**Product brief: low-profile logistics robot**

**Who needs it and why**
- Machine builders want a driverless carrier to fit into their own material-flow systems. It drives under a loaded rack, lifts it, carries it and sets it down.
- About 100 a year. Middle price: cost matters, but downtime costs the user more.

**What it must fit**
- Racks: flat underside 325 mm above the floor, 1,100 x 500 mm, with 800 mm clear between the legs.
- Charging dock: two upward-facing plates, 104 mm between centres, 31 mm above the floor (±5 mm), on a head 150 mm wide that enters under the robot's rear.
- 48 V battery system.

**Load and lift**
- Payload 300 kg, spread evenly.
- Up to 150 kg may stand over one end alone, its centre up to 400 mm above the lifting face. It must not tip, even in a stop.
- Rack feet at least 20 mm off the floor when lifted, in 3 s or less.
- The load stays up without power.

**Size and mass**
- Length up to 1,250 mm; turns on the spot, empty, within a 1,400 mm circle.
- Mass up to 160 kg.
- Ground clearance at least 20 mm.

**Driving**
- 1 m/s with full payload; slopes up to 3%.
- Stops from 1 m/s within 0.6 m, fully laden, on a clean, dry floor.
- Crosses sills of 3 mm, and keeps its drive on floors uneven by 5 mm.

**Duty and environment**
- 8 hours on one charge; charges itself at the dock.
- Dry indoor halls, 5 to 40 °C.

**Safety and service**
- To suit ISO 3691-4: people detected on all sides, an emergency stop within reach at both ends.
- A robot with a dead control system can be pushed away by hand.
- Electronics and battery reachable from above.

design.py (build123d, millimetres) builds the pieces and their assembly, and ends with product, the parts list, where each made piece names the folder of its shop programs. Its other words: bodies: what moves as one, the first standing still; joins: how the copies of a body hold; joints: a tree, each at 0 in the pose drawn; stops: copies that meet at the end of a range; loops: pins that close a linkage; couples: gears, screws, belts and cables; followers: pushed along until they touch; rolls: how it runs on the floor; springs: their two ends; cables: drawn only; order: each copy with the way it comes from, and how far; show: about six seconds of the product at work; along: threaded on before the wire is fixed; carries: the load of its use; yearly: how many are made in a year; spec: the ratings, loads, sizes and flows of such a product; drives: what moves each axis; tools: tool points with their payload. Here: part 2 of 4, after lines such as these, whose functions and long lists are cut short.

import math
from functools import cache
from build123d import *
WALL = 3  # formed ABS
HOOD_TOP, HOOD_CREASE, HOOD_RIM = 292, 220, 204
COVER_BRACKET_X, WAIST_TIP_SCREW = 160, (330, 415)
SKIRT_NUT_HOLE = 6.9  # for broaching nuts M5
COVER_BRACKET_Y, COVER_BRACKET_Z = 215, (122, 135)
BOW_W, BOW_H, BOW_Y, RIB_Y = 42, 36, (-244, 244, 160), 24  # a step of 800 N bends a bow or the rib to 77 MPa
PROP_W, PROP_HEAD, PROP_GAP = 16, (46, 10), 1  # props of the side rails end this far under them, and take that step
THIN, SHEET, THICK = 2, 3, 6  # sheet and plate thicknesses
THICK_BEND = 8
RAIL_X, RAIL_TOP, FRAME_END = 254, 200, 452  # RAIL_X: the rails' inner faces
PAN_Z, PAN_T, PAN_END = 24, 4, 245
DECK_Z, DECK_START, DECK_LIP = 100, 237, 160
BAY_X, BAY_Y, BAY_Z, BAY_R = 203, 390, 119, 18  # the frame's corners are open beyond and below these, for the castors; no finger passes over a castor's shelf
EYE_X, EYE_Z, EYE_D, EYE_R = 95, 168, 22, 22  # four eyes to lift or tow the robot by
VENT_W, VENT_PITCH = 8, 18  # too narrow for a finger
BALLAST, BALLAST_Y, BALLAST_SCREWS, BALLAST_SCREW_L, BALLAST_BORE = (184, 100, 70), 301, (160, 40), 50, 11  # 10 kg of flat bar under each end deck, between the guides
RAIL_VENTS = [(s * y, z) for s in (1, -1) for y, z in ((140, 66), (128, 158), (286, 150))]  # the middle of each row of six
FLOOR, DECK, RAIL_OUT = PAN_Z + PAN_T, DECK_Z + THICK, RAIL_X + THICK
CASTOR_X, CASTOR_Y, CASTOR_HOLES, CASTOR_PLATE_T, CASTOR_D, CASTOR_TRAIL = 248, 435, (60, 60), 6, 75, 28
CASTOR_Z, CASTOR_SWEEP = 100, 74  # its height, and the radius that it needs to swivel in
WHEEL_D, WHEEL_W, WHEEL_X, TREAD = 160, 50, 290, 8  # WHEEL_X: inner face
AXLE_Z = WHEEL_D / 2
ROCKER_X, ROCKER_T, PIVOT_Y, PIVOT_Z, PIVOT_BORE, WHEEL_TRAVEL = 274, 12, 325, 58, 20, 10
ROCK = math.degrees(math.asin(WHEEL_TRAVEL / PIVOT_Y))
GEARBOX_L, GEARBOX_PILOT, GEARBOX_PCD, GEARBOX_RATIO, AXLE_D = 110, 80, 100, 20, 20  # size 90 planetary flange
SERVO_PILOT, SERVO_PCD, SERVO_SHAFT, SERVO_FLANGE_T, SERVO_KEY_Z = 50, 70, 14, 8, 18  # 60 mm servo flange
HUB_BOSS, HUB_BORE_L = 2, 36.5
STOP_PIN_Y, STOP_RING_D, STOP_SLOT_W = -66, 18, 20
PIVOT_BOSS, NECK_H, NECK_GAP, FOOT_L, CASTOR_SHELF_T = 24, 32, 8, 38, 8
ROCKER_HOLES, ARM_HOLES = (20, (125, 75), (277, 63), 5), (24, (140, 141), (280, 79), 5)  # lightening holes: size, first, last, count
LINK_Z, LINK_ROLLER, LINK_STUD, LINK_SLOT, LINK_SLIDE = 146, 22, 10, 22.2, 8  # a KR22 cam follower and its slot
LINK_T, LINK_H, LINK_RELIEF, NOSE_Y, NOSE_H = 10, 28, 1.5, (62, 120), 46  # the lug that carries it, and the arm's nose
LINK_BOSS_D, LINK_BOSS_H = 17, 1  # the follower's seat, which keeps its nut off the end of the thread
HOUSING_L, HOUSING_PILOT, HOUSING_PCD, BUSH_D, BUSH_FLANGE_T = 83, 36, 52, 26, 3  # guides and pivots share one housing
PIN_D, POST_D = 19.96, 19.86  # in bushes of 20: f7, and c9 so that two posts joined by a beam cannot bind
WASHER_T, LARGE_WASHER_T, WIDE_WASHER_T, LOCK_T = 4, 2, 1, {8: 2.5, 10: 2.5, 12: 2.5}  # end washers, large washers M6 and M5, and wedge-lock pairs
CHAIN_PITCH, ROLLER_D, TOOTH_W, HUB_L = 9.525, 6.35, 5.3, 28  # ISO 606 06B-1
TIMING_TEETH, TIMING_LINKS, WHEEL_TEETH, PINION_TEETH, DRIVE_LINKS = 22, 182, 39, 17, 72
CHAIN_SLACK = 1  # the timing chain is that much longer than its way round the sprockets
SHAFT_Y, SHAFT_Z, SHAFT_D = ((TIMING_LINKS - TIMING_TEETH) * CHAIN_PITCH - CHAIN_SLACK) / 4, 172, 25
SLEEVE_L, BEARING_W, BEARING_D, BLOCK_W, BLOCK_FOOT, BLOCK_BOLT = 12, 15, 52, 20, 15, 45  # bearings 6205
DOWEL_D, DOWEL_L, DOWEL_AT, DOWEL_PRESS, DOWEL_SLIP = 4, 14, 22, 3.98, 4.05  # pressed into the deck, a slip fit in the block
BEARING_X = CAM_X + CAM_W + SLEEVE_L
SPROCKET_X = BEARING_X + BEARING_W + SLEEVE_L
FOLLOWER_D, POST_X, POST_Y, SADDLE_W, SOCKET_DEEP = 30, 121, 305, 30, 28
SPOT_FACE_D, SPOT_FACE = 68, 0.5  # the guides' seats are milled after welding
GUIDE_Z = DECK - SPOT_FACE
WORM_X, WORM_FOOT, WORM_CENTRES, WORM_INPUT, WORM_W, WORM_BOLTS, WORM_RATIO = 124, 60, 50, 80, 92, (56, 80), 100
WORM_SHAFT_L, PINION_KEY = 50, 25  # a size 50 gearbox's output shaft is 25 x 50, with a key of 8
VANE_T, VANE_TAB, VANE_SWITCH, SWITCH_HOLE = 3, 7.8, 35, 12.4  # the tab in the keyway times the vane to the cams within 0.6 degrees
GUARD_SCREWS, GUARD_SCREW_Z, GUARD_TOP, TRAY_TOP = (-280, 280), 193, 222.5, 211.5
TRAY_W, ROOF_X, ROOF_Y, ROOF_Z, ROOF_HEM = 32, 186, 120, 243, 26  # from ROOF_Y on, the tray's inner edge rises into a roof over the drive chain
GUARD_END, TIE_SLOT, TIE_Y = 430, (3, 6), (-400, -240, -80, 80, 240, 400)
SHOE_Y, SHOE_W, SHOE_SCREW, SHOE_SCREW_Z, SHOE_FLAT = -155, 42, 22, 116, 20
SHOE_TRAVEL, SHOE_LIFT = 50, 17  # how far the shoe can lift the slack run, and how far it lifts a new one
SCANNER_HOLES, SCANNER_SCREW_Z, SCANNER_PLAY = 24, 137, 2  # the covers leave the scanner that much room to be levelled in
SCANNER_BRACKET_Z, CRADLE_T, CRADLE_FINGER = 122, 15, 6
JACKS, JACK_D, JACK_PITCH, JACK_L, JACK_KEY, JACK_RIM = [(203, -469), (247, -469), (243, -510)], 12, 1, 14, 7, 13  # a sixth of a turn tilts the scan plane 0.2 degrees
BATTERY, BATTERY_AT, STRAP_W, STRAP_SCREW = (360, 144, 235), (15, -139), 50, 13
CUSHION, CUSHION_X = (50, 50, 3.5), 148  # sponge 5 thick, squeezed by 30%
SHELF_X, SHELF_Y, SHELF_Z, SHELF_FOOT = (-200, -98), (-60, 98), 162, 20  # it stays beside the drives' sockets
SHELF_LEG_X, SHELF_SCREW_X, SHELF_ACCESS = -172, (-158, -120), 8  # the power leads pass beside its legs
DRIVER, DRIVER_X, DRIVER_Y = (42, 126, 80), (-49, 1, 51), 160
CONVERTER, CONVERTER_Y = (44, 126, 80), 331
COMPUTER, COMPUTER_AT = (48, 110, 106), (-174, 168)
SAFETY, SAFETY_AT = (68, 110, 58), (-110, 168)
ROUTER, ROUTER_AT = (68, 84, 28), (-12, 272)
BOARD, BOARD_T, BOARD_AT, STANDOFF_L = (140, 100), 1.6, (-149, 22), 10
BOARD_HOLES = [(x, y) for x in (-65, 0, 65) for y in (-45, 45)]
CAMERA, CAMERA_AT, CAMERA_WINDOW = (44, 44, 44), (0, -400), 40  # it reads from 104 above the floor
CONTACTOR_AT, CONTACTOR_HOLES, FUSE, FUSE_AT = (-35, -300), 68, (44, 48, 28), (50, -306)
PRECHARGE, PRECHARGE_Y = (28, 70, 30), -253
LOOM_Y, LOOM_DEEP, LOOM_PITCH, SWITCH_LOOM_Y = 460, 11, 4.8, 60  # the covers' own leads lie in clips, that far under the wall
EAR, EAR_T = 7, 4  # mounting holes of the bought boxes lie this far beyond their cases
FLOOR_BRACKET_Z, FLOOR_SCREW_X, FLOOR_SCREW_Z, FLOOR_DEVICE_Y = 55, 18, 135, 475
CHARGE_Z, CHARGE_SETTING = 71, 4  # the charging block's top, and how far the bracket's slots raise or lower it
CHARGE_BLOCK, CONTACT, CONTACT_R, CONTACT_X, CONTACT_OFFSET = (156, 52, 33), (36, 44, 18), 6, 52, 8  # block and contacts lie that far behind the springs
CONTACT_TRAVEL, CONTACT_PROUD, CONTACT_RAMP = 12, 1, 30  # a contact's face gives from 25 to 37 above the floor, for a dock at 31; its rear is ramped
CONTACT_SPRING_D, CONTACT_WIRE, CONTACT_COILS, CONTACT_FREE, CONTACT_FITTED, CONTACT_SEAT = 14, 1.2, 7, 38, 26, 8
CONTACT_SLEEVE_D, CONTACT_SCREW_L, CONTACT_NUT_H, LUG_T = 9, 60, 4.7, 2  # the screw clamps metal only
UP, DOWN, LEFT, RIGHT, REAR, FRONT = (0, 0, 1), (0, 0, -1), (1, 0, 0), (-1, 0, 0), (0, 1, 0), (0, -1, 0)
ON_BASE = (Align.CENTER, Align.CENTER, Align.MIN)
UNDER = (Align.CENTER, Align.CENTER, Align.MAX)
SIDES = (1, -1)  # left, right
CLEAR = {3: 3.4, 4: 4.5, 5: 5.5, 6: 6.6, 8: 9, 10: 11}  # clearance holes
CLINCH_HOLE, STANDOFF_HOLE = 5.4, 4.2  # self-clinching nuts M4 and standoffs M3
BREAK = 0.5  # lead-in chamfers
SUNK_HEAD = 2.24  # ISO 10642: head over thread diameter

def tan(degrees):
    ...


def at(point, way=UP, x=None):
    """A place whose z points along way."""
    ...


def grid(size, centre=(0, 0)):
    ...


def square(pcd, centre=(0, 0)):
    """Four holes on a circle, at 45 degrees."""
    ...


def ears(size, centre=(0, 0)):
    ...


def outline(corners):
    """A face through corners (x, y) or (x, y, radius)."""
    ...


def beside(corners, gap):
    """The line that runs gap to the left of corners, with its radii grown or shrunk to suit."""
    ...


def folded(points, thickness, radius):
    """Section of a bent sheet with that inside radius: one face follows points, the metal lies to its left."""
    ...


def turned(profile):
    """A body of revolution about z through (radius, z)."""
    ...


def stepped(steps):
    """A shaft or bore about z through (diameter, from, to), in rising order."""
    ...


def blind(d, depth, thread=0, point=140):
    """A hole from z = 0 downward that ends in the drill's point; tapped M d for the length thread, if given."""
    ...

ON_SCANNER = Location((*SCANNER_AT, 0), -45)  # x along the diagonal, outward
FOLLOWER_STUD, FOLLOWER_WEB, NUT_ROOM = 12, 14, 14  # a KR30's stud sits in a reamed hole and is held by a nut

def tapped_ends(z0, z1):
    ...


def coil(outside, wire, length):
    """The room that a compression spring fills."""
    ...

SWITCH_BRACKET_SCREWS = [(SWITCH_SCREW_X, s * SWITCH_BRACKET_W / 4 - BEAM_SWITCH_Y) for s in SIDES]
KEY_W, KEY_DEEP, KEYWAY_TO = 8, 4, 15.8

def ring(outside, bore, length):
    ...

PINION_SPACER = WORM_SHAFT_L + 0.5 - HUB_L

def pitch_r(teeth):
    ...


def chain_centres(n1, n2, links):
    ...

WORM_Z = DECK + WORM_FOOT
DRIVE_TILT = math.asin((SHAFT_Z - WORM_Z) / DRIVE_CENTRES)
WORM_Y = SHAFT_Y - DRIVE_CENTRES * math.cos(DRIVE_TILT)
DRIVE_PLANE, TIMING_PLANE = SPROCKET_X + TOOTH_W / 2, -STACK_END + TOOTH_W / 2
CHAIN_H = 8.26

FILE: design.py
def make_chain_guard():
    """Roofs the timing chain and both its sprockets; the signal cables are tied on top."""
    top, inner = GUARD_TOP, TIMING_PLANE + 19
    with BuildPart() as guard:
        with BuildSketch(Plane.XZ):
            add(folded([(inner, SHAFT_Z - 20), (inner, top), (-RAIL_X, top), (-RAIL_X, GUARD_SCREW_Z - 8)], THIN, THIN))
        extrude(amount=GUARD_END, both=True)
        with BuildSketch(Plane.YZ.offset(inner)):  # the inner wall is cut back round the sprockets' hubs
            with Locations((-GUARD_END, SHAFT_Z - 20), (GUARD_END, SHAFT_Z - 20)):
                RectangleRounded(180, 104, 10)
        extrude(amount=-THIN, mode=Mode.SUBTRACT)
        with BuildSketch(Plane.XY.offset(top)):
            with Locations(*[(x, y) for x in (inner - 11, 11 - RAIL_X) for y in TIE_Y]):
                Rectangle(*TIE_SLOT)
        extrude(amount=-THIN, mode=Mode.SUBTRACT)
        with Locations(*[at((-RAIL_X, y, GUARD_SCREW_Z), LEFT) for y in GUARD_SCREWS]):
            Cylinder(CLINCH_HOLE / 2, 4 * THIN, mode=Mode.SUBTRACT)
    return guard.part


def make_cable_tray():
    """Its rear part rises into a wall and a roof that close in the drive chain and its sprockets."""
    lip = RAIL_X - TRAY_W
    with BuildPart() as tray:
        with BuildSketch(Plane.XZ):
            add(folded([(RAIL_X, GUARD_SCREW_Z - 8), (RAIL_X, TRAY_TOP), (lip, TRAY_TOP), (lip, ROOF_Z), (ROOF_X, ROOF_Z), (ROOF_X, ROOF_Z - ROOF_HEM)], THIN, THIN))
        extrude(amount=GUARD_END, both=True)
        with BuildSketch(Plane.XY.offset(TRAY_TOP)):
            add(outline([(0, -GUARD_END), (lip + 5, -GUARD_END), (lip + 5, ROOF_Y, 2), (0, ROOF_Y)]))
            with Locations(*[(lip + TRAY_W / 2, y) for y in TIE_Y]):
                Rectangle(*TIE_SLOT)
        extrude(amount=ROOF_Z - TRAY_TOP, both=True, mode=Mode.SUBTRACT)
        with Locations(*[at((RAIL_X, y, GUARD_SCREW_Z), LEFT) for y in GUARD_SCREWS]):
            Cylinder(CLINCH_HOLE / 2, 4 * THIN, mode=Mode.SUBTRACT)
    return tray.part


# ================================================================ frame
FLOOR_UNIT_SCREWS = [p for x in DRIVER_X for p in ears(DRIVER, (x, DRIVER_Y))] + ears(COMPUTER, COMPUTER_AT) + ears(SAFETY, SAFETY_AT)
ROUTER_SCREWS = [(ROUTER_AT[0] + y, ROUTER_AT[1]) for _, y in ears(ROUTER)]
CONVERTER_SCREWS = [(y, CONVERTER_Y) for _, y in ears(CONVERTER)]
CAMERA_SCREWS = [(CAMERA_AT[0] + y, CAMERA_AT[1] + x) for x, y in ears(CAMERA)]
PRECHARGE_SCREWS = [(y, PRECHARGE_Y) for _, y in ears(PRECHARGE)]
SHELF_SCREWS = [(x, y) for x in SHELF_SCREW_X for y in (SHELF_Y[0] + SHELF_FOOT - 7, SHELF_Y[1] - SHELF_FOOT + 7)]
STRAP_HALF = BATTERY[0] / 2 + 1 + THIN
STRAP_SCREWS = grid((2 * (STRAP_HALF + 11), 2 * STRAP_SCREW))
WORM_SCREWS, WORM_ACCESS = grid(WORM_BOLTS, (WORM_X, WORM_Y)), 18  # the screws are reached through plugged holes in the pan
CONTACTOR_SCREWS = [(CONTACTOR_AT[0] + s * CONTACTOR_HOLES / 2, CONTACTOR_AT[1]) for s in SIDES]
DOWELS = grid((2 * BEARING_X + BLOCK_W, 2 * DOWEL_AT), (0, -SHAFT_Y))
CASTORS = [(s * CASTOR_X, y) for y in (-CASTOR_Y, CASTOR_Y) for s in SIDES]


def make_floor_pan():
    with BuildPart() as pan:
        with BuildSketch(Plane.YZ):
            add(folded([(-PAN_END, DECK_Z), (-PAN_END, PAN_Z), (PAN_END, PAN_Z), (PAN_END, DECK_Z)], PAN_T, PAN_T))
        extrude(amount=RAIL_X, both=True)
        with BuildSketch(Plane.XY.offset(PAN_Z)):
            strap = [(BATTERY_AT[0] + x, BATTERY_AT[1] + y) for x, y in STRAP_SCREWS]
            for d, holes in ((4, FLOOR_UNIT_SCREWS + SHELF_SCREWS + strap), (WORM_ACCESS, WORM_SCREWS)):
                with Locations(*holes):
                    Circle(d / 2)
            with Locations(BATTERY_AT):
                RectangleRounded(BATTERY[0] - 30, BATTERY[1] - 24, 20)  # closed by the battery tray
        extrude(amount=PAN_T, mode=Mode.SUBTRACT)
    return pan.part


def make_side_rail():
    notch, cheek, pivots = AXLE_Z + 58, PIVOT_Y + 34, [(s * PIVOT_Y, PIVOT_Z) for s in SIDES]
    half = [(22, LINK_Z + 24, 10), (22, notch, 6), (52, notch, 12), (52, PAN_Z), (cheek, PAN_Z, 12), (cheek, DECK_Z, 22),
            (BAY_Y, DECK_Z, 3), (BAY_Y, BAY_Z, 6), (FRAME_END, BAY_Z, 3), (FRAME_END, RAIL_TOP, 20)]
    top = HOOD_TOP - WALL - BOW_H - PROP_GAP
    prop = [(PROP_W, RAIL_TOP - 1), (PROP_W, RAIL_TOP), (PROP_W / 2, RAIL_TOP, 6), (PROP_W / 2, top - PROP_HEAD[1], 6), (PROP_HEAD[0] / 2, top - PROP_HEAD[1], 3), (PROP_HEAD[0] / 2, top, 2)]
    holes = {HOUSING_PILOT: pivots,
             CLEAR[6]: [p for pivot in pivots for p in square(HOUSING_PCD, pivot)],
             CLEAR[8]: [(STOP_PIN_Y, AXLE_Z)],
             6: [(SHOE_Y + s * SHOE_SCREW, SHOE_SCREW_Z) for s in SIDES],
             10: [(s * SHAFT_Y, SHAFT_Z) for s in SIDES],  # a key reaches the camshafts' end screws
             5: [(s * COVER_BRACKET_Y, z) for s in SIDES for z in COVER_BRACKET_Z],
             CLEAR[4]: [(y, GUARD_SCREW_Z) for y in GUARD_SCREWS],
             SWITCH_HOLE: [(-SHAFT_Y + s * VANE_SWITCH, SHAFT_Z) for s in SIDES]}
    with BuildPart() as rail:
        with BuildSketch(Plane.YZ):
            add(outline(half + [(-c[0], *c[1:]) for c in half[::-1]]))
            with Locations(*[(y, 0) for y in (*BOW_Y, RIB_Y)]):
                add(outline(prop + [(-c[0], *c[1:]) for c in prop[::-1]]))
            for d, places in holes.items():
                with Locations(*places):
                    Circle(d / 2, mode=Mode.SUBTRACT)
            with Locations(*RAIL_VENTS):
                with GridLocations(VENT_PITCH, 0, 6, 1):
                    SlotOverall(50, VENT_W, rotation=90, mode=Mode.SUBTRACT)
        extrude(amount=THICK / 2, both=True)
    return rail.part


GUIDE_SEATS, DECK_VENTS, DECK_VENT_L = [(s * POST_X, -POST_Y) for s in SIDES], (-356, -370), 140


def make_end_deck():
    """It has the holes of both ends."""
    holes = {HOUSING_PILOT: GUIDE_SEATS,
             CAMERA_WINDOW: [CAMERA_AT],
             CLEAR[6]: [p for guide in GUIDE_SEATS for p in square(HOUSING_PCD, guide)],
             DOWEL_PRESS: DOWELS,
             6: grid(BALLAST_SCREWS, (0, -BALLAST_Y)),  # M6
             5: CONTACTOR_SCREWS + grid((2 * BEARING_X + BLOCK_W, 2 * BLOCK_BOLT), (0, -SHAFT_Y)),
             4: ears(FUSE, FUSE_AT) + PRECHARGE_SCREWS + CAMERA_SCREWS + SWITCH_BRACKET_SCREWS + [(-x, -y) for x, y in CONVERTER_SCREWS + ROUTER_SCREWS]}
    lip = [(s * COVER_BRACKET_X, z) for s in SIDES for z in COVER_BRACKET_Z] + [(s * FLOOR_SCREW_X, FLOOR_SCREW_Z) for s in SIDES]
    top = EYE_Z + EYE_R
    half = [(RAIL_X, 0), (RAIL_X, DECK_LIP), (EYE_X + EYE_R, DECK_LIP, 6), (EYE_X + EYE_R, top, EYE_R - 2), (EYE_X - EYE_R, top, EYE_R - 2), (EYE_X - EYE_R, DECK_LIP, 6)]
    with BuildPart() as deck:
        with BuildSketch(Plane.YZ):
            add(folded([(-FRAME_END, top), (-FRAME_END, DECK_Z), (-DECK_START, DECK_Z)], THICK, THICK_BEND))
        extrude(amount=RAIL_X, both=True)
        with BuildSketch(Plane.XZ):  # the lip's edge, with two eyes
            add(outline(half + [(-c[0], *c[1:]) for c in half[::-1]]))
            with Locations((-EYE_X, EYE_Z), (EYE_X, EYE_Z)):
                Circle(EYE_D / 2, mode=Mode.SUBTRACT)
        extrude(amount=FRAME_END + 1, mode=Mode.INTERSECT)
        for plane, y, r, deep in ((Plane.XY, -BAY_Y, BAY_R, BAY_Z - THICK), (Plane.XZ.offset(FRAME_END - THICK - 1), BAY_Z, THICK - 2, THICK + 2)):  # castor bays
            with BuildSketch(plane):
                with Locations(*[(s * (BAY_X + 50), y) for s in SIDES]):
                    RectangleRounded(100, 100, r, align=(Align.CENTER, Align.MAX))
            extrude(amount=deep, mode=Mode.SUBTRACT)
        with BuildSketch(Plane.XY.offset(DECK_Z)):
            for d, places in holes.items():
                with Locations(*places):
                    Circle(d / 2)
            with Locations(*[(0, y) for y in DECK_VENTS]):
                SlotOverall(DECK_VENT_L, VENT_W)
        extrude(amount=THICK, mode=Mode.SUBTRACT)
        with Locations(*[(*p, GUIDE_Z) for p in GUIDE_SEATS]):
            Cylinder(SPOT_FACE_D / 2, SPOT_FACE, align=ON_BASE, mode=Mode.SUBTRACT)
        with Locations(*[at((x, -FRAME_END, z), REAR) for x, z in lip]):
            Cylinder(5 / 2, THICK, align=ON_BASE, mode=Mode.SUBTRACT)  # M5
    return deck.part


def make_ballast():
    """Hangs under an end deck, whose underside is z = 0; its screws end flush with the deck's top."""
    with BuildPart() as ballast:
        Box(*BALLAST, align=UNDER)
        with Locations(*[at((*p, -BALLAST[2]), DOWN) for p in grid(BALLAST_SCREWS)]):
            CounterBoreHole(CLEAR[6] / 2, BALLAST_BORE / 2, BALLAST[2] + THICK - BALLAST_SCREW_L)
    return ballast.part


def make_stool():
    """Carries the worm gearbox; its slots tension the drive chain."""
    front = round(WORM_Y - WORM_BOLTS[1] / 2 - 40)
    with BuildPart() as stool:
        with BuildSketch(Plane.YZ.offset(WORM_X)):
            add(folded([(DECK_START, DECK), (front, DECK), (front, FLOOR)], THICK, THICK_BEND))
        extrude(amount=WORM_W / 2, both=True)
        with BuildSketch(Plane.XY.offset(DECK_Z)):
            with Locations(*WORM_SCREWS):
                SlotOverall(CLEAR[8] + 8, CLEAR[8], rotation=90)
        extrude(amount=THICK, mode=Mode.SUBTRACT)
    return stool.part


# ================================================================ drive wheels and bogies
FOOT_Z = CASTOR_Z + CASTOR_SHELF_T
PIVOT = (PIVOT_Y, PIVOT_Z)


def gooseneck():
    """What both levers share: their outline from under the pivot, over the castor, and back to above the pivot."""
    heel, toe, low, high = CASTOR_Y - FOOT_L / 2, CASTOR_Y + FOOT_L / 2, FOOT_Z + NECK_GAP, FOOT_Z + NECK_GAP + NECK_H
    return [(PIVOT_Y - 20, PIVOT_Z - PIVOT_BOSS, 60), (PIVOT_Y + 16, PIVOT_Z - PIVOT_BOSS, 24), (BAY_Y - 6, low, 12), (heel, low, 6), (heel, FOOT_Z), (toe, FOOT_Z),
            (toe, low + 8, 12), (heel + 10, high, 20), (BAY_Y - 30, high, 30), (PIVOT_Y - 8, PIVOT_Z + PIVOT_BOSS + 2, 30)]


def lightening(d, start, end, count):
    """A row of holes along a lever's neutral line."""
    start, end = Vector(start), Vector(end)
    return [Pos(start + (end - start) * k / (count - 1)) * Circle(d / 2, mode=Mode.PRIVATE) for k in range(count)]


def lever_bore(d):
    """With a lead-in on both faces, so that one lever serves both sides."""
    return turned([(0, 0), (d / 2 + BREAK, 0), (d / 2, BREAK), (d / 2, ROCKER_T - BREAK), (d / 2 + BREAK, ROCKER_T), (0, ROCKER_T)])


ROCKER_BORES = [((0, AXLE_Z), GEARBOX_PILOT), (PIVOT, PIVOT_BORE)]


def link_slot(stock=0):
    return Pos(0, LINK_Z) * SlotCenterToCenter(2 * LINK_SLIDE, LINK_SLOT - 2 * stock, mode=Mode.PRIVATE)


def make_rocker():
    """Seen from the side: x runs from the wheel's axis to the castor, y up from the floor."""
    stop, boss, ear = Vector(-STOP_PIN_Y, AXLE_Z) - Vector(PIVOT), 52, LINK_Z + 23
    middle, swing = math.degrees(math.atan2(stop.Y, stop.X)), ROCK - math.degrees((STOP_SLOT_W - STOP_RING_D) / 2 / stop.length)
    with BuildPart() as rocker:
        with BuildSketch():
            add(outline([*gooseneck(), (100, AXLE_Z + 18, 40), (boss, AXLE_Z + boss, 12), (30, AXLE_Z + boss, 6), (30, ear, 18), (-30, ear, 18), (-30, AXLE_Z + boss, 6),
                         (-boss, AXLE_Z + boss, 14), (-boss, AXLE_Z - boss, 14), (boss, AXLE_Z - boss, 12), (100, AXLE_Z - 20, 40)]))
            SlotArc(Edge.make_circle(stop.length, Plane((*PIVOT, 0)), middle - swing, middle + swing), STOP_SLOT_W, mode=Mode.SUBTRACT)
            add([link_slot(), *lightening(*ROCKER_HOLES)], mode=Mode.SUBTRACT)
            with Locations(*square(GEARBOX_PCD, (0, AXLE_Z))):
                Circle(6 / 2, mode=Mode.SUBTRACT)  # M6
        extrude(amount=ROCKER_T)
        for centre, d in ROCKER_BORES:
            with Locations(centre):
                add(lever_bore(d), mode=Mode.SUBTRACT)
    return rocker.part


def make_balance_arm():
    """Seen from the side, like the rocker; the link lug is welded on its nose."""
    (tip, root), low, high = NOSE_Y, LINK_Z - NOSE_H / 2, LINK_Z + NOSE_H / 2
    with BuildPart() as arm:
        with BuildSketch():
            add(outline([*gooseneck(), (root + 12, high, 20), (tip, high, 4), (tip, low, 4), (root + 6, low, 20)]))
            add(lightening(*ARM_HOLES), mode=Mode.SUBTRACT)
        extrude(amount=ROCKER_T)
        with Locations(PIVOT):
            add(lever_bore(PIVOT_BORE), mode=Mode.SUBTRACT)
    return arm.part


def make_link_lug():
    """The follower's axis is z; its face z = 0 lies on the arm, and is relieved where it passes the rocker."""
    tip = -LINK_H / 2 - 1
    with BuildPart() as lug:
        with BuildSketch():
            add(outline([(tip, -LINK_H / 2, 12), (NOSE_Y[1], -LINK_H / 2, 3), (NOSE_Y[1], LINK_H / 2, 3), (tip, LINK_H / 2, 12)]))
        extrude(amount=LINK_T)
        with Locations((NOSE_Y[0], 0)):
            Box(100, 2 * LINK_H, LINK_RELIEF, align=(Align.MAX, Align.CENTER, Align.MIN), mode=Mode.SUBTRACT)
        with Locations((0, 0, LINK_RELIEF)):
            Cylinder(LINK_BOSS_D / 2, LINK_BOSS_H, align=UNDER)
        Hole(LINK_STUD / 2)
    return lug.part


def make_castor_shelf():
    """Welded under a lever's foot; the castor's axis is z, and +x is outward, where its corners clear the scanner."""
    x, y, out, corner = CASTOR_HOLES[0] / 2 + 10, CASTOR_HOLES[1] / 2 + 10, ROCKER_X + ROCKER_T + 8 - CASTOR_X, 13
    with BuildPart() as shelf:
        with BuildSketch():
            add(outline([(-x, -y, 10), (out - corner, -y, 4), (out, corner - y, 4), (out, y - corner, 4), (out - corner, y, 4), (-x, y, 10)]))
            with Locations(*grid(CASTOR_HOLES)):
                Circle(6 / 2, mode=Mode.SUBTRACT)  # M6
        extrude(amount=CASTOR_SHELF_T)
    return shelf.part


PIN_COLLAR, PIN_SPIGOT = ROCKER_X - RAIL_OUT - BUSH_FLANGE_T - 0.2, 20.02
PIN_END = ROCKER_X - (RAIL_X - HOUSING_L - BUSH_FLANGE_T - 0.2)


def make_pivot_pin():
    """The spigot, from z = 0 up, is a light press fit that centres it in its lever; collar and end screw hold it."""
    top, r = ROCKER_T - 0.5, PIN_D / 2
    holes = tapped_ends(-PIN_END, top)
    with BuildPart() as pin:
        add(turned([(0, -PIN_END), (r - 1, -PIN_END), (r, 1 - PIN_END), (r, -PIN_COLLAR), (14.5, -PIN_COLLAR), (15, 0.5 - PIN_COLLAR), (15, -0.5), (14.5, 0), (PIN_SPIGOT / 2, 0), (PIN_SPIGOT / 2, top - 1.5), (PIN_SPIGOT / 2 - 0.6, top), (0, top)]))
        add(holes, mode=Mode.SUBTRACT)
    return pin.part


STOP_COLLAR, STOP_CORE, STOP_THREAD = ROCKER_X - RAIL_OUT, 12, (13, 17)  # STOP_THREAD: tapped and drilled depths


def make_stop_pin():
    top, r = STOP_COLLAR + ROCKER_T, STOP_RING_D / 2
    with BuildPart() as pin:
        add(turned([(0, 0), (r - 0.5, 0), (r, 0.5), (r, STOP_COLLAR - 0.5), (r - 0.5, STOP_COLLAR), (STOP_CORE / 2, STOP_COLLAR), (STOP_CORE / 2, top - 1), (STOP_CORE / 2 - 1, top), (0, top)]))
        with Locations(at((0, 0, 0), DOWN)):
            add(blind(8, *STOP_THREAD[::-1]), mode=Mode.SUBTRACT)
    return pin.part


def make_stop_ring():
    with BuildPart() as buffer:
        Cylinder(STOP_RING_D / 2, ROCKER_T, align=ON_BASE)
        Hole(STOP_CORE / 2)
    return buffer.part


HUB_KEY_W, HUB_KEYWAY_TO = 6, 12.8  # DIN 6885 for a shaft of 20
HUB_FLOOR = HUB_BORE_L - HUB_BOSS
HUB_POCKETS, HUB_POCKET_R, HUB_POCKET = 6, 43, (36, 26)  # in the inner face
TREAD_KEYS, TREAD_KEY, TREAD_KEY_POINT = 12, (10, 3), 118  # holes in the rim that the tread fills: 1 MPa of shear at the peak torque
ON_RIM = [Rot(0, 0, 360 * k / TREAD_KEYS) * at((WHEEL_D / 2 - TREAD, 0, WHEEL_W / 2), LEFT) for k in range(TREAD_KEYS)]


def make_wheel_hub():
    """A closed dish, with no hole for a finger; the tyre's inner face is z = 0."""
    rim, bore, floor = WHEEL_D / 2 - TREAD, AXLE_D / 2, HUB_FLOOR
    with BuildPart() as hub:
        add(turned([(bore + 0.5, -HUB_BOSS), (19, -HUB_BOSS), (21, 0), (rim, 0), (rim, WHEEL_W), (rim - 8, WHEEL_W), (rim - 14, floor), (bore + 0.5, floor), (bore, floor - 0.5), (bore, 0.5 - HUB_BOSS)]))
        Box(HUB_KEYWAY_TO, HUB_KEY_W, 2 * WHEEL_W, align=(Align.MIN, Align.CENTER, Align.CENTER), mode=Mode.SUBTRACT)
        with PolarLocations(HUB_POCKET_R, HUB_POCKETS):
            Cylinder(HUB_POCKET[0] / 2, HUB_POCKET[1], align=ON_BASE, mode=Mode.SUBTRACT)
        with Locations(*ON_RIM):
            add(blind(*TREAD_KEY, point=TREAD_KEY_POINT), mode=Mode.SUBTRACT)
    return hub.part


def make_tyre():
    rim, tread = WHEEL_D / 2 - TREAD, WHEEL_D / 2
    with BuildPart() as tyre:
        with BuildSketch(Plane.XZ):
            add(outline([(rim, 0), (tread, 0, 4), (tread, WHEEL_W, 4), (rim, WHEEL_W)]))
        revolve(axis=Axis.Z)
        with Locations(*[place * Pos(0, 0, 1) for place in ON_RIM]):
            add(blind(TREAD_KEY[0], TREAD_KEY[1] + 1, point=TREAD_KEY_POINT))
    return tyre.part


# ================================================================ carriers of the electrics
def make_battery_tray():
    half = BATTERY[1] / 2 + THIN + 3
    with BuildPart() as tray:
        with BuildSketch(Plane.YZ):
            add(folded([(-half, 30), (-half, 0), (half, 0), (half, 30)], THIN, THIN))
        extrude(amount=STRAP_HALF + 22, both=True)
        with Locations(*STRAP_SCREWS):
            Hole(CLEAR[4] / 2)
    return tray.part


def make_battery_strap():
    top, foot = BATTERY[2] + CUSHION[2] + THIN, STRAP_HALF + 20
    with BuildPart() as strap:
        with BuildSketch(Plane.XZ):
            add(folded([(foot, THIN), (STRAP_HALF, THIN), (STRAP_HALF, top), (-STRAP_HALF, top), (-STRAP_HALF, THIN), (-foot, THIN)], THIN, THIN))
        extrude(amount=STRAP_W / 2, both=True)
        with Locations(*STRAP_SCREWS):
            Hole(CLEAR[4] / 2)
    return strap.part


STANDOFFS = [(BOARD_AT[0] - y, BOARD_AT[1] + x) for x, y in BOARD_HOLES]  # the board lies along the body
SHELF_WINDOW = (44, 90)


def make_control_shelf():
    """Carries the interface board over the right drive. Its feet turn inward, and are screwed down through its top."""
    (x0, x1), (y0, y1), foot, bend = SHELF_X, SHELF_Y, FLOOR + THIN, 3 * THIN
    with BuildPart() as shelf:
        with BuildSketch(Plane.YZ.offset(SHELF_LEG_X)):
            add(folded([(y1 - SHELF_FOOT, FLOOR), (y1, FLOOR), (y1, SHELF_Z), (y0, SHELF_Z), (y0, FLOOR), (y0 + SHELF_FOOT, FLOOR)], THIN, THIN))
        extrude(amount=x1 - SHELF_LEG_X)
        with BuildSketch(Plane.XY.offset(SHELF_Z)):
            add(outline([(SHELF_LEG_X, y0 + bend), (SHELF_LEG_X, y1 - bend), (x0, y1 - bend, 3), (x0, y0 + bend, 3)]))
        extrude(amount=-THIN)
        for d, holes, z in ((CLEAR[4], SHELF_SCREWS, foot), (SHELF_ACCESS, SHELF_SCREWS, SHELF_Z), (STANDOFF_HOLE, STANDOFFS, SHELF_Z)):
            with Locations(*[(x, y, z) for x, y in holes]):
                Hole(d / 2, THIN)
        with BuildSketch(Plane.XZ):  # air way
            with Locations(((SHELF_LEG_X + x1) / 2, (FLOOR + SHELF_Z) / 2)):
                RectangleRounded(*SHELF_WINDOW, 15)
        extrude(amount=PAN_END, both=True, mode=Mode.SUBTRACT)
    return shelf.part


SCANNER_BODY, SCANNER_BODY_H, SCANNER_H, SCANNER_PLUG = 58, 49, 98, (-37, 0, 46)
SCANNER_SCREWS = [at((s * SCANNER_HOLES / 2, -SCANNER_BODY / 2, SCANNER_SCREW_Z - DECK_Z), FRONT) for s in SIDES]  # in its side
CRADLE_Z = SCANNER_SCREW_Z - CRADLE_T / 2


def jack_rim():
    """What bracket and cradle share: their outline round the two jack screws that lie away from the scanner's plug."""
    (x0, y0), _, (x1, y1) = JACKS
    slant = JACK_RIM * tan(45 / 2)
    return [(x1 - slant, y1 - JACK_RIM, 10), (x0 - JACK_RIM, y0 - slant, 10)]


def make_scanner_bracket():
    """A shelf over the castor, welded to the deck's lip and the rail's end."""
    rim = jack_rim()
    with BuildPart() as bracket:
        with BuildSketch(Plane.XY.offset(SCANNER_BRACKET_Z)):
            add(outline([*rim, (rim[1][0], -FRAME_END), (RAIL_OUT, -FRAME_END), (RAIL_OUT, rim[0][1], 10)]))
            with Locations(*JACKS):
                Circle(6 / 2, mode=Mode.SUBTRACT)  # M6
        extrude(amount=THICK)
    return bracket.part


def make_scanner_cradle():
    """Stands on three hollow jack screws, and is clamped through them. The scanner is screwed to its finger, and seats against its shoulder."""
    def by_scanner(x, y, *radius):
        point = (ON_SCANNER * Pos(x, y)).position
        return (point.X, point.Y, *radius)

    rim, face, edge = jack_rim(), -SCANNER_BODY / 2, JACKS[0][1] + JACK_RIM
    back, tip, root = face - CRADLE_FINGER, SCANNER_HOLES / 2 + 5, -SCANNER_HOLES / 2 - 10
    heel, side = by_scanner(root, back - 24, 6), by_scanner(face - 23, -10, 6)
    with BuildPart() as cradle:
        with BuildSketch(Plane.XY.offset(CRADLE_Z)):
            add(outline([*rim, (rim[1][0], edge, 10), (side[0], edge, 6), side, by_scanner(face, -10, 1), by_scanner(face, face, 5.5),
                         by_scanner(tip, face, 1), by_scanner(tip, back, 1), by_scanner(root, back, 5.5), (heel[0] + rim[0][1] - heel[1], rim[0][1], 6)]))
            with Locations(*JACKS):
                Circle(JACK_D / 2, mode=Mode.SUBTRACT)  # M12 x 1
        extrude(amount=CRADLE_T)
        with Locations(*[ON_SCANNER * Pos(0, 0, DECK_Z) * place for place in SCANNER_SCREWS]):
            Cylinder(CLEAR[4] / 2, CRADLE_FINGER, align=ON_BASE, mode=Mode.SUBTRACT)
    return cradle.part


def make_floor_bracket():
    """Hangs the tape sensor under the nose and, set higher, the charging block under the tail."""
    rise = CHARGE_Z - FLOOR_BRACKET_Z
    with BuildPart() as bracket:
        with BuildSketch(Plane.YZ):
            add(folded([(-FLOOR_DEVICE_Y - 16, FLOOR_BRACKET_Z), (-FRAME_END, FLOOR_BRACKET_Z), (-FRAME_END, FLOOR_SCREW_Z + 12)], SHEET, SHEET))
        extrude(amount=FLOOR_SCREW_X + 12, both=True)
        with Locations(*[(s * FLOOR_SCREW_X, -FLOOR_DEVICE_Y) for s in SIDES]):
            Hole(CLEAR[4] / 2)
        with BuildSketch(Plane.XZ.offset(FRAME_END)):
            with Locations(*[(s * FLOOR_SCREW_X, FLOOR_SCREW_Z - rise / 2) for s in SIDES]):
                SlotCenterToCenter(rise + 2 * CHARGE_SETTING, CLEAR[5], rotation=90)
        extrude(amount=SHEET, mode=Mode.SUBTRACT)
    return bracket.part


BLOCK_THREAD = (15, 18)  # tapped and drilled depths of M4

CONTACT_POCKET = CONTACT[2] - CONTACT_PROUD
CONTACT_DROP = CHARGE_BLOCK[2] - CONTACT_POCKET + CONTACT_TRAVEL  # from the block's top to a free contact's back
CONTACT_SLEEVE_L = CONTACT_DROP + CONTACT_SEAT
CONTACT_GUIDE, SPRING_BORE, SPRING_BORE_DEEP = CONTACT_SLEEVE_D + 0.2, CONTACT_SPRING_D + 1, CHARGE_BLOCK[2] - CONTACT_SLEEVE_L + CONTACT_FITTED
RAMP_H = CONTACT_TRAVEL + CONTACT_PROUD


def make_charging_block():
    """Its top is z = 0; the contacts slide in pockets below."""
    with BuildPart() as block:
        with BuildSketch():
            with Locations((0, -CONTACT_OFFSET)):
                RectangleRounded(*CHARGE_BLOCK[:2], 4)
        extrude(amount=-CHARGE_BLOCK[2])
        with BuildSketch(Plane.XY.offset(-CHARGE_BLOCK[2])):
            with Locations((-CONTACT_X, -CONTACT_OFFSET), (CONTACT_X, -CONTACT_OFFSET)):
                RectangleRounded(CONTACT[0] + 0.8, CONTACT[1] + 0.8, CONTACT_R + 0.4)
        extrude(amount=CONTACT_POCKET, mode=Mode.SUBTRACT)
        with Locations(*[at((s * CONTACT_X, 0, -CHARGE_BLOCK[2]), DOWN) for s in SIDES]):
            CounterBoreHole(CONTACT_GUIDE / 2, SPRING_BORE / 2, SPRING_BORE_DEEP)
        with Locations((-FLOOR_SCREW_X, 0), (FLOOR_SCREW_X, 0)):
            add(blind(4, *BLOCK_THREAD[::-1]), mode=Mode.SUBTRACT)
    return block.part


def make_charging_contact():
    """Its back is z = 0, with the seat of spring and sleeve; the ramp lies toward +y, and is as high as the contact stands out of the block."""
    end, face = CONTACT_OFFSET + CONTACT[1] / 2, CONTACT[2]
    with BuildPart() as contact:
        with BuildSketch():
            with Locations((0, CONTACT_OFFSET)):
                RectangleRounded(*CONTACT[:2], CONTACT_R)
        extrude(amount=face)
        with BuildSketch(Plane.YZ):
            add(outline([(end, face - RAMP_H), (end, face), (end - RAMP_H / tan(CONTACT_RAMP), face)]))
        extrude(amount=CONTACT[0], both=True, mode=Mode.SUBTRACT)
        with Locations((0, 0, face)):
            CounterSinkHole(CLEAR[5] / 2, SUNK_HEAD * 5 / 2, counter_sink_angle=90)
        Cylinder(SPRING_BORE / 2, CONTACT_SEAT, align=ON_BASE, mode=Mode.SUBTRACT)
    return contact.part


def make_contact_sleeve():
    """Guides a contact, and carries the nut's force and the current past the plastic."""
    return ring(CONTACT_SLEEVE_D, 5.2, CONTACT_SLEEVE_L)


def make_contact_spring():
    """1.2 N/mm: it presses with 15 to 30 N."""
    return coil(CONTACT_SPRING_D, CONTACT_WIRE, CONTACT_FITTED)


def make_interface_board():
    with BuildPart() as board:
        with BuildSketch():
            Rectangle(*BOARD)
            with Locations(*BOARD_HOLES):
                Circle(3.2 / 2, mode=Mode.SUBTRACT)
        extrude(amount=BOARD_T)
    return board.part


# ================================================================ bought: standard parts
HEX_KEY = {3: 2.5, 4: 3, 5: 4, 6: 5, 8: 6}


def hexagon(across):
    return RegularPolygon(across / 2, 6, major_radius=False, mode=Mode.PRIVATE)


def screw(d, length, head, top, key):
    with BuildPart() as part:
        add(turned([(0, -length), (d / 2 - 0.4, -length), (d / 2, 0.4 - length), *head, (0, top)]))
        with BuildSketch(Plane.XY.offset(top)):
            add(hexagon(key))
        extrude(amount=-0.35 * d, mode=Mode.SUBTRACT)
    return part.part


@cache
def cap_screw(d, length):  # ISO 4762
    r = {3: 5.5, 4: 7, 5: 8.5, 6: 10, 8: 13}[d] / 2
    return screw(d, length, [(d / 2, 0), (r, 0), (r, 0.9 * d), (r - 0.1 * d, d)], d, HEX_KEY[d])


@cache
def button_screw(d, length):  # ISO 7380
    r, top = {3: 5.7, 4: 7.6, 5: 9.5, 6: 10.5}[d] / 2, 0.55 * d
    return screw(d, length, [(d / 2, 0), (r, 0), (r, 0.15 * top), (0.8 * r, top, 0.3 * d), (0.45 * r, top)], top, 0.62 * d)


@cache
def sunk_screw(d, length):  # ISO 10642
    r = SUNK_HEAD * d / 2
    return screw(d, length, [(d / 2, d / 2 - r), (r, 0)], 0, 0.62 * d)


@cache
def nut(d, across, height):
    with BuildPart() as part:
        with BuildSketch():
            add(hexagon(across))
            Circle(d / 2, mode=Mode.SUBTRACT)
        extrude(amount=height)
    return part.part


@cache
def tube(outside, bore, z0, z1):
    return turned([(bore / 2, z0), (outside / 2, z0), (outside / 2, z1), (bore / 2, z1)])


@cache
def key(width, height, length):  # DIN 6885 A
    with BuildPart() as part:
        with BuildSketch():
            SlotOverall(length, width)
        extrude(amount=height)
    return part.part


def lock_washer(d):  # DIN 25201
    return tube(*{8: (13.5, 8.7), 10: (16.6, 10.7), 12: (19.5, 13)}[d], 0, LOCK_T[d])


def large_washer():
    return tube(24, CLEAR[6], 0, LARGE_WASHER_T)


def wide_washer():  # ISO 7093 M5
    return tube(15, 5.3, 0, WIDE_WASHER_T)


def make_lock_nut():  # ISO 10511 M3
    return nut(3, 5.5, 2.4) + turned([(1.5, 2.4), (2.6, 2.4), (2.2, 4), (1.5, 4)])


def make_clinch_nut():
    return turned([(2, -0.9), (2.7, -0.9), (2.7, 0), (3.95, 0), (3.95, 2), (2, 2)])


def make_skirt_nut():
    shank = SKIRT_NUT_HOLE / 2
    return turned([(2.5, -1.5), (shank, -1.5), (shank, 0), (4.75, 0), (4.75, 3), (2.5, 3)])


def make_dowel():  # ISO 2338
    r = DOWEL_D / 2
    return turned([(0, 0), (r - 0.2, 0), (r, 0.6), (r, DOWEL_L - 0.6), (r - 0.2, DOWEL_L), (0, DOWEL_L)])


def make_jack_screw():
    with BuildPart() as jack:
        add(turned([(0, 0), (JACK_D / 2 - 0.6, 0), (JACK_D / 2, 0.6), (JACK_D / 2, JACK_L - 0.6), (JACK_D / 2 - 0.6, JACK_L), (0, JACK_L)]))
        with BuildSketch():
            add(hexagon(JACK_KEY))
        extrude(amount=JACK_L, mode=Mode.SUBTRACT)
    return jack.part


def make_cable_clip():
    """Its adhesive face is z = 0, and the leads run along x."""
    room = 3 * LOOM_PITCH + 1.6
    with BuildPart() as clip:
        Box(25, 25, LOOM_DEEP - room / 2, align=UNDER)
        with BuildSketch(Plane.YZ):
            with Locations((0, -LOOM_DEEP)):
                RectangleRounded(room + 3, room + 3, 3)
                RectangleRounded(room, room, 1.5, mode=Mode.SUBTRACT)
                Rectangle(2, room, align=(Align.CENTER, Align.MAX), mode=Mode.SUBTRACT)
        extrude(amount=6, both=True)
    return clip.part


def make_blind_grommet():
    r = WORM_ACCESS / 2
    return turned([(0, -1.5), (r + 1.5, -1.5), (r + 2, 0), (r, 0), (r, PAN_T), (r + 1.5, PAN_T), (r, PAN_T + 2), (r - 2, PAN_T + 2), (r - 2, 0), (0, 0)])


def make_bush():
    r, t = BUSH_D / 2, BUSH_FLANGE_T
    return turned([(10.6, t - 20), (r - 0.6, t - 20), (r, t - 19.4), (r, 0), (16, 0), (16, t - 0.6), (15.4, t), (10.6, t), (10, t - 0.6), (10, t - 19.4)])


# ================================================================ bought: drives
SERVO, STATOR_L, BRAKE_L, ENCODER_L = 60, 92, 30, 18
SERVO_PLUGS = {"motor": -82, "brake": -107, "encoder": -131}  # along the axis, on its +y side
PLUG_TOP = SERVO / 2 + 12
SPEED_PLUG = (14, 20, -STATOR_L - BRAKE_L - ENCODER_L - 5)  # the safe speed signal leaves by an angled socket at the tail
ROTOR = [(10, -136, -132), (30, -132, -130), (10, -130, -110), (42, -110, -104), (12, -104, -76), (32, -76, -22), (15, -22, 3), (SERVO_SHAFT, 3, 30)]


def servo_part(z0, z1, plug):
    """A length of the servo's case, with its socket."""
    with BuildPart() as case:
        with BuildSketch(Plane.XY.offset(z0)):
            RectangleRounded(SERVO, SERVO, 3)
            with Locations(*grid((SERVO, SERVO))):
                RectangleRounded(21, 21, 5, mode=Mode.SUBTRACT)  # the flange screws pass here
        extrude(amount=z1 - z0)
        with Locations(at((0, SERVO / 2, SERVO_PLUGS[plug]), REAR)):
            Cylinder(8, PLUG_TOP - SERVO / 2, align=ON_BASE)
    return case.part


@cache
def rotor_room():
    return Part() + [Pos(0, 0, a - 0.3) * Cylinder(d / 2 + 0.1, b - a + 0.6, align=ON_BASE) for d, a, b in ROTOR]


def make_servo_stator():
    room = rotor_room()
    with BuildPart() as stator:
        add(servo_part(-STATOR_L, 0, "motor"))
        with BuildSketch():
            RectangleRounded(SERVO, SERVO, 3)
            with Locations(*square(SERVO_PCD)):
                Circle(CLEAR[5] / 2, mode=Mode.SUBTRACT)
        extrude(amount=-SERVO_FLANGE_T)
        Cylinder(SERVO_PILOT / 2, 3, align=ON_BASE)
        add(room, mode=Mode.SUBTRACT)
    return stator.part


def make_servo_brake():
    return servo_part(-STATOR_L - BRAKE_L, -STATOR_L, "brake") - rotor_room()


def make_servo_encoder():
    return servo_part(-STATOR_L - BRAKE_L - ENCODER_L, -STATOR_L - BRAKE_L, "encoder") + Solid.make_cylinder(6, 20, Plane(SPEED_PLUG, z_dir=FRONT)) - rotor_room()


def keyway(shaft, d, width, deep, middle, length):
    return shaft - at((d / 2 - deep, 0, middle), LEFT, UP) * key(width, 2 * deep, length)


def make_servo_rotor():
    return keyway(stepped(ROTOR), SERVO_SHAFT, 5, 3, SERVO_KEY_Z, 20)


def servo_seat():
    """Pilot recess and four M5 holes for a servo that sits on z = 0 and looks along +z."""
    return [Solid.make_cylinder(SERVO_PILOT / 2, 4), *[Solid.make_cylinder(5 / 2, 14, Plane((*p, 0))) for p in square(SERVO_PCD)]]


INPUT_ROOM = [(20, 0, 6), (28, 6, 34)]


def input_shaft(steps):
    """A gearbox's input, with the keyed bore that takes the servo's shaft; z = 0 is the servo's seat."""
    return stepped([INPUT_ROOM[1], *steps]) - Solid.make_cylinder(SERVO_SHAFT / 2, 31) - Solid.make_box(SERVO_SHAFT / 2 + 2.3, 5, 31, Plane((0, -2.5, 0)))


SUN, CARRIER = [(12, 34, 54.6)], [(62, -55, -30), (25, -30, 14)]
AXLE_END, AXLE_KEY = 50, (32, 28)


def room_for(steps, play=0.2):
    return [Solid.make_cylinder(d / 2 + play, b - a + 2 * play, Plane((0, 0, a - play))) for d, a, b in steps]


def make_gearbox_case():
    """Two-stage planetary gearbox; its flange seats on z = 0."""
    with BuildPart() as case:
        with BuildSketch():
            RectangleRounded(90, 90, 8)
            with Locations(*square(GEARBOX_PCD)):
                Circle(CLEAR[6] / 2, mode=Mode.SUBTRACT)
        extrude(amount=-10)
        add(stepped([(GEARBOX_PILOT, -86, 3)]))
        with BuildSketch(Plane.XY.offset(-GEARBOX_L)):
            RectangleRounded(62, 62, 5)
        extrude(amount=25)
        add(room_for(CARRIER, 0.1), mode=Mode.SUBTRACT)
        with Locations((0, 0, -GEARBOX_L)):
            add(servo_seat() + room_for([*INPUT_ROOM, (12, 34, 55)]), mode=Mode.SUBTRACT)
    return case.part


def make_gearbox_input():
    return input_shaft(SUN)


def make_gearbox_output():
    shaft = stepped([*CARRIER, (AXLE_D, 14, AXLE_END)]) - Pos(0, 0, AXLE_END) * blind(8, 24, 19)
    return keyway(shaft, AXLE_D, HUB_KEY_W, 3.5, *AXLE_KEY)


WORM = [(15, 34, 55), (22, 55, 105), (15, 105, 132)]
PINION_AT = SPROCKET_X - WORM_X
WORM_SHOULDER = PINION_AT - PINION_SPACER
WORM_WHEEL = [(30, -WORM_W / 2 + 4, -12), (77, -12, 12), (30, 12, WORM_SHOULDER)]
ON_WORM = at((WORM_X, WORM_Y - WORM_INPUT, WORM_Z + WORM_CENTRES), REAR, LEFT)  # the sockets point down


def make_worm_case():
    """Size 50 worm gearbox; the output's axis is x, the worm runs along y above it."""
    seat = at((0, -WORM_INPUT, WORM_CENTRES), REAR, LEFT)
    with BuildPart() as case:
        with BuildSketch(Plane.YZ):
            RectangleRounded(120, 2 * WORM_FOOT, 8)
        extrude(amount=WORM_W / 2 - 4, both=True)
        with BuildSketch(Plane.YZ):
            Circle(44)
        extrude(amount=WORM_W / 2, both=True)
        with Locations(seat):
            Box(64, 64, 18, align=ON_BASE)
            Cylinder(31, WORM_INPUT + 62, align=ON_BASE)
            add(servo_seat() + room_for([*INPUT_ROOM, *WORM]), mode=Mode.SUBTRACT)
        with Locations(at((0, 0, 0), LEFT)):
            add(room_for(WORM_WHEEL, 0.4), mode=Mode.SUBTRACT)
        with Locations(*[(*p, -WORM_FOOT) for p in grid(WORM_BOLTS)]):
            Cylinder(8 / 2, 17, align=ON_BASE, mode=Mode.SUBTRACT)  # M8
    return case.part


def make_worm_input():
    return input_shaft(WORM)


def make_worm_output():
    end = WORM_SHOULDER + WORM_SHAFT_L
    shaft = stepped([*WORM_WHEEL, (SHAFT_D, WORM_SHOULDER, end)]) - Pos(0, 0, end) * blind(8, 24, 19)
    return keyway(shaft, SHAFT_D, KEY_W, KEY_DEEP, PINION_AT + HUB_L / 2, PINION_KEY)


def sprocket(teeth, hub, length, bore, key_w, key_to):
    """The teeth stand on z = 0, the hub points to +z; the keyway and a tooth gap lie toward +x."""
    r, seat = pitch_r(teeth), 0.52 * ROLLER_D
    with BuildPart() as wheel:
        with BuildSketch():
            Circle(r + 2.2)
            with PolarLocations(r, teeth):
                Circle(seat, mode=Mode.SUBTRACT)
                Polygon((-1.2, -3), (4, -5.2), (4, 5.2), (-1.2, 3), align=None, mode=Mode.SUBTRACT)
        extrude(amount=TOOTH_W)
        Cylinder(hub / 2, length, align=ON_BASE)
        Hole(bore / 2)
        Box(key_to, key_w, length, align=(Align.MIN, Align.CENTER, Align.MIN), mode=Mode.SUBTRACT)
    return wheel.part


def chain_places(n1, n2, links, first):
    """The pins of a chain round sprockets at the origin and on +x; one lies first degrees clockwise from +y on the first."""
    r1, r2, centres = pitch_r(n1), pitch_r(n2), chain_centres(n1, n2, links)
    a = math.asin((r1 - r2) / centres)
    run, wrap = centres * math.cos(a) / CHAIN_PITCH, n2 * (0.5 - a / math.pi)
    pins = []
    for k in range(links):
        s = k + (first - math.degrees(a)) * n1 / 360 % 1
        if s < run:
            pins.append(Vector(r1 * math.sin(a), r1 * math.cos(a)) + Vector(math.cos(a), -math.sin(a)) * s * CHAIN_PITCH)
        elif s < run + wrap:
            pins.append(Vector(centres, 0) + Vector(0, r2).rotate(Axis.Z, -math.degrees(a) - (s - run) * 360 / n2))
        elif s < 2 * run + wrap:
            pins.append(Vector(centres + r2 * math.sin(a), -r2 * math.cos(a)) - Vector(math.cos(a), math.sin(a)) * (s - run - wrap) * CHAIN_PITCH)
        else:
            pins.append(Vector(0, -r1).rotate(Axis.Z, math.degrees(a) - (s - 2 * run - wrap) * 360 / n1))
    return pins


def chain(pins):
    with BuildPart() as part:
        for z in (-5.4, 2.9):
            with BuildSketch(Plane.XY.offset(z)):
                for gap, mode in ((CHAIN_H / 2, Mode.ADD), (-CHAIN_H / 2, Mode.SUBTRACT)):
                    add(outline([c[:2] for c in beside([(p.X, p.Y) for p in [pins[-1], *pins, pins[0]]], gap)[1:-1]]).clean(), mode=mode)
            extrude(amount=2.5)
        with Locations(*pins):
            Cylinder(ROLLER_D / 2, 6)
    return part.part


def over_shoe(pin):
    """Where a pin of the timing chain lies once the shoe has taken up the slack; +y is down."""
    centres, shoe = 2 * SHAFT_Y, SHAFT_Y - SHOE_Y
    x = pin.X - CHAIN_SLACK / 2 * min(1, max(0, pin.X / (centres + CHAIN_SLACK / 2)))
    rise = min(1, x / (shoe - SHOE_SCREW), (centres - x) / (centres - shoe - SHOE_SCREW))
    return Vector(x, pin.Y - SHOE_LIFT * max(0, rise) * (pin.Y > 0))


TIMING_PINS = [over_shoe(pin) for pin in chain_places(TIMING_TEETH, TIMING_TEETH, TIMING_LINKS, 0)]
DRIVE_PINS = chain_places(WHEEL_TEETH, PINION_TEETH, DRIVE_LINKS, math.degrees(DRIVE_TILT))
ON_TIMING_CHAIN = at((TIMING_PLANE, SHAFT_Y, SHAFT_Z), LEFT, FRONT)
ON_DRIVE_CHAIN = at((DRIVE_PLANE, SHAFT_Y, SHAFT_Z), LEFT, (0, -math.cos(DRIVE_TILT), -math.sin(DRIVE_TILT)))
PINION_GAP = (ON_DRIVE_CHAIN * Pos(max(DRIVE_PINS, key=lambda p: p.X))).position - Vector(DRIVE_PLANE, WORM_Y, WORM_Z)
ON_PINION = at((WORM_X, WORM_Y, WORM_Z), LEFT, PINION_GAP)


def follower_stud(steps, socket):
    with BuildPart() as stud:
        add(stepped(steps))
        with BuildSketch(Plane.XY.offset(steps[-1][2])):
            add(hexagon(socket))
        extrude(amount=-socket, mode=Mode.SUBTRACT)
    return stud.part


def make_follower_stud():  # KR30
    return follower_stud([(FOLLOWER_STUD, -25, 0), (21, 0, 1), (14, 1, 15), (21, 15, 17)], 6)


def make_link_stud():  # KR22
    return follower_stud([(LINK_STUD, -23, 0), (17, 0, 0.6), (12, 0.6, 12.6), (17, 12.6, 13.2)], 5)


CASTOR_AXLE = (0, CASTOR_TRAIL, CASTOR_D / 2 - CASTOR_Z)


def make_castor_plate():
    """Its top is z = 0."""
    with BuildPart() as plate:
        with BuildSketch():
            RectangleRounded(CASTOR_HOLES[0] + 20, CASTOR_HOLES[1] + 20, 10)
            with Locations(*grid(CASTOR_HOLES)):
                Circle(CLEAR[6] / 2, mode=Mode.SUBTRACT)
        extrude(amount=-CASTOR_PLATE_T)
        add(stepped([(30, -20, -17), (18, -17, -12), (58, -12, -CASTOR_PLATE_T)]))  # upper race and king pin
    return plate.part


def make_castor_fork():
    with BuildPart() as fork:
        add(stepped([(58, -23, -12.05)]))
        with BuildSketch(Plane.YZ):
            add(outline([(-24, -22), (26, -22), (CASTOR_TRAIL + 15, CASTOR_AXLE[2] - 14, 12), (CASTOR_TRAIL - 18, CASTOR_AXLE[2] - 14, 12)]))
        extrude(amount=4.8, both=True)
        with Locations(at(CASTOR_AXLE, LEFT)):
            add(stepped([(20, -24, -21.2), (12, -21.2, 21.2), (20, 21.2, 24)]))
        add(room_for([(30, -20, -17), (18, -17, -12)], 0.1), mode=Mode.SUBTRACT)
    return fork.part


def make_castor_wheel():
    r = CASTOR_D / 2
    return turned([(6.05, 5), (r, 5, 3), (r, 24, 3), (r - 10, 24), (r - 13, 21), (6.05, 21)])


# ================================================================ bought: electrics
PLUG_H = 10
DRIVER_PLUGS = {"motor": (-6, -52.5), "encoder": (12, -52.5), "plus": (0, -21), "minus": (0, 0), "bus": (0, 26), "logic": (0, 52.5)}
DRIVER_CLAMPS = {"motor": (*DRIVER_PLUGS["motor"], 7), "encoder": (*DRIVER_PLUGS["encoder"], 5), "brake": (-11, -68, 3.5), "speed": (13, -68, 4)}  # place, and the lead's size
CLAMP_Z, CLAMP_H = 138, 8  # above the driver's foot: a plug comes off under it
CONVERTER_PLUGS = {"minus": (12, 50), "plus": (12, 28), "computer": (-6, 45), "board": (-6, 15), "safety": (-6, -15), "router": (-6, -45), "drivers": (12, -45)}
COMPUTER_PLUGS = {"camera": (0, -33), "bus": (0, -11), "display": (0, 22), "supply": (-6, 44), "router": (12, 44)}
SAFETY_PLUGS = {name: (22 * i, 22 * k) for i, column in enumerate((("front stop", "precharge", "coil", "network", "rear scanner"), ("torque off", "right speed", "spare", "rear stop", "front beam"),
                                                                   ("panel", "left speed", "supply", "rear beam", "front scanner")), -1) for k, name in enumerate(column, -2)}
ROUTER_PLUGS = {"supply": (20, -28), "computer": (20, 28), "safety": (-4, 28), "left antenna": (-20, -24), "right antenna": (-20, -6)}
BATTERY_PLUGS = {"plus": (100, -58, LEFT), "minus": (-146, 40, RIGHT), "dock": (150, 62, REAR), "remote": (25, 62, REAR), "socket": (-75, 62, REAR), "data": (-120, 62, REAR)}
BATTERY_SOCKET, POWER_PLUG_L = (24, 16, 14), 25
BOARD_PLUGS = {**{name: (-56, y) for name, y in (("lowered", -36), ("raised", -28), ("front hood", -20), ("tape", -12), ("front lights", -4), ("rear lights", 20), ("rear hood", 28))},
               "computer": (-22, 42), "supply": (11, 42), "safety": (29, 42), "drivers": (49, 42), "battery": (27, -42),
               "lift brake": (54, -20), "left brake": (54, -8), "right brake": (54, 4), "release": (54, 20)}
PRECHARGE_PLUGS = {"in": (0, -24), "coil": (0, 0), "out": (0, 24)}
FUSE_PLUGS = {"in": (10, 14), "out": (10, -14), "control in": (-10, -14), "control out": (-10, 14)}
CONTACTOR_PLUGS = {"in": (14, 0), "out": (-14, 0), "coil": (0, 17)}
CAMERA_PLUGS = {"lead": (-12, 0)}
CONTACTOR_H = 58


def boxed_unit(size, plugs, fins=0):
    """A case on a foot with two mounting holes, and keyed sockets on top."""
    with BuildPart() as unit:
        with BuildSketch():
            RectangleRounded(size[0], size[1] + 4 * EAR - 2, 3)
            with Locations(*ears(size)):
                Circle(CLEAR[4] / 2, mode=Mode.SUBTRACT)
        extrude(amount=EAR_T)
        with BuildSketch():
            RectangleRounded(*size[:2], 3)
        extrude(amount=size[2])
        if fins:
            with Locations((-size[0] / 2, 0, size[2] / 2 + EAR_T)):
                with GridLocations(0, (size[1] - 12) / fins, 1, fins):
                    Box(16, 6, size[2], mode=Mode.SUBTRACT)
        with BuildSketch(Plane.XY.offset(size[2])):
            with Locations(*plugs.values()):
                add(outline([(-7, -7), (7, -7), (7, 4), (4, 7), (-7, 7)]))
        extrude(amount=PLUG_H)
    return unit.part


def make_servo_driver():
    """The plate at its front end clamps a drive's four leads, so that the rocker's flexing ends there and not in the plugs."""
    wall = -DRIVER[1] / 2
    case = boxed_unit(DRIVER, DRIVER_PLUGS, 9)
    with BuildPart() as driver:
        add(case)
        with Locations((2, wall + THIN / 2, DRIVER[2])):
            Box(32, THIN, CLAMP_Z + CLAMP_H - DRIVER[2], align=ON_BASE)
        with BuildSketch(Plane.XY.offset(CLAMP_Z)):
            for x, y, d in DRIVER_CLAMPS.values():
                with Locations((x, (y + wall + 1) / 2)):
                    Rectangle(3, abs(y - wall - 1))
                with Locations((x, y)):
                    Circle(d / 2 + 1.5)
                    Circle(d / 2, mode=Mode.SUBTRACT)
        extrude(amount=CLAMP_H)
    return driver.part


def on_battery(x, y, way):
    """The face of a socket on the battery's top; z points out of it."""
    return at((x, y, BATTERY[2] + BATTERY_SOCKET[2] / 2), way, Vector(UP).cross(Vector(way))) * Pos(0, 0, BATTERY_SOCKET[1] / 2)


def make_battery():
    with BuildPart() as pack:
        with BuildSketch():
            RectangleRounded(*BATTERY[:2], 6)
        extrude(amount=BATTERY[2])
        fillet(pack.edges().group_by(Axis.Z)[-1], 3)
        with Locations(*[(s * 150, -48, BATTERY[2]) for s in SIDES]):
            Box(26, 30, 50, mode=Mode.SUBTRACT)  # grips
        with Locations(*[on_battery(*plug) for plug in BATTERY_PLUGS.values()]):
            Box(BATTERY_SOCKET[0], BATTERY_SOCKET[2], BATTERY_SOCKET[1], align=UNDER)
    return pack.part


def make_battery_plug():  # its pins are not drawn
    with BuildPart() as plug:
        with BuildSketch():
            RectangleRounded(BATTERY_SOCKET[0] - 1, BATTERY_SOCKET[2] - 1, 2)
        extrude(amount=POWER_PLUG_L)
    return plug.part


def make_contactor():
    with BuildPart() as contactor:
        with BuildSketch():
            SlotOverall(CONTACTOR_HOLES + 16, 22)
            with GridLocations(CONTACTOR_HOLES, 0, 2, 1):
                Circle(CLEAR[5] / 2, mode=Mode.SUBTRACT)
        extrude(amount=5)
        Cylinder(27, CONTACTOR_H, align=ON_BASE)
        with Locations(*[(*p, CONTACTOR_H) for p in CONTACTOR_PLUGS.values()]):
            Cylinder(7, PLUG_H, align=ON_BASE)
    return contactor.part


def make_camera():
    """The ring light lies round the lens, inside the deck's window."""
    return boxed_unit(CAMERA, CAMERA_PLUGS) + stepped([(20, -2, -1), (CAMERA_WINDOW - 2, -1, 0)])


TAPE_SENSOR = (164, 30, 25)


def make_tape_sensor():
    with BuildPart() as sensor:
        Box(*TAPE_SENSOR, align=UNDER)
        chamfer(sensor.edges().filter_by(Axis.X), 2)
        with Locations((CONTACT_X, 0)):
            Cylinder(7, PLUG_H, align=ON_BASE)
        with Locations((-FLOOR_SCREW_X, 0), (FLOOR_SCREW_X, 0)):
            Hole(4 / 2, 15)
    return sensor.part
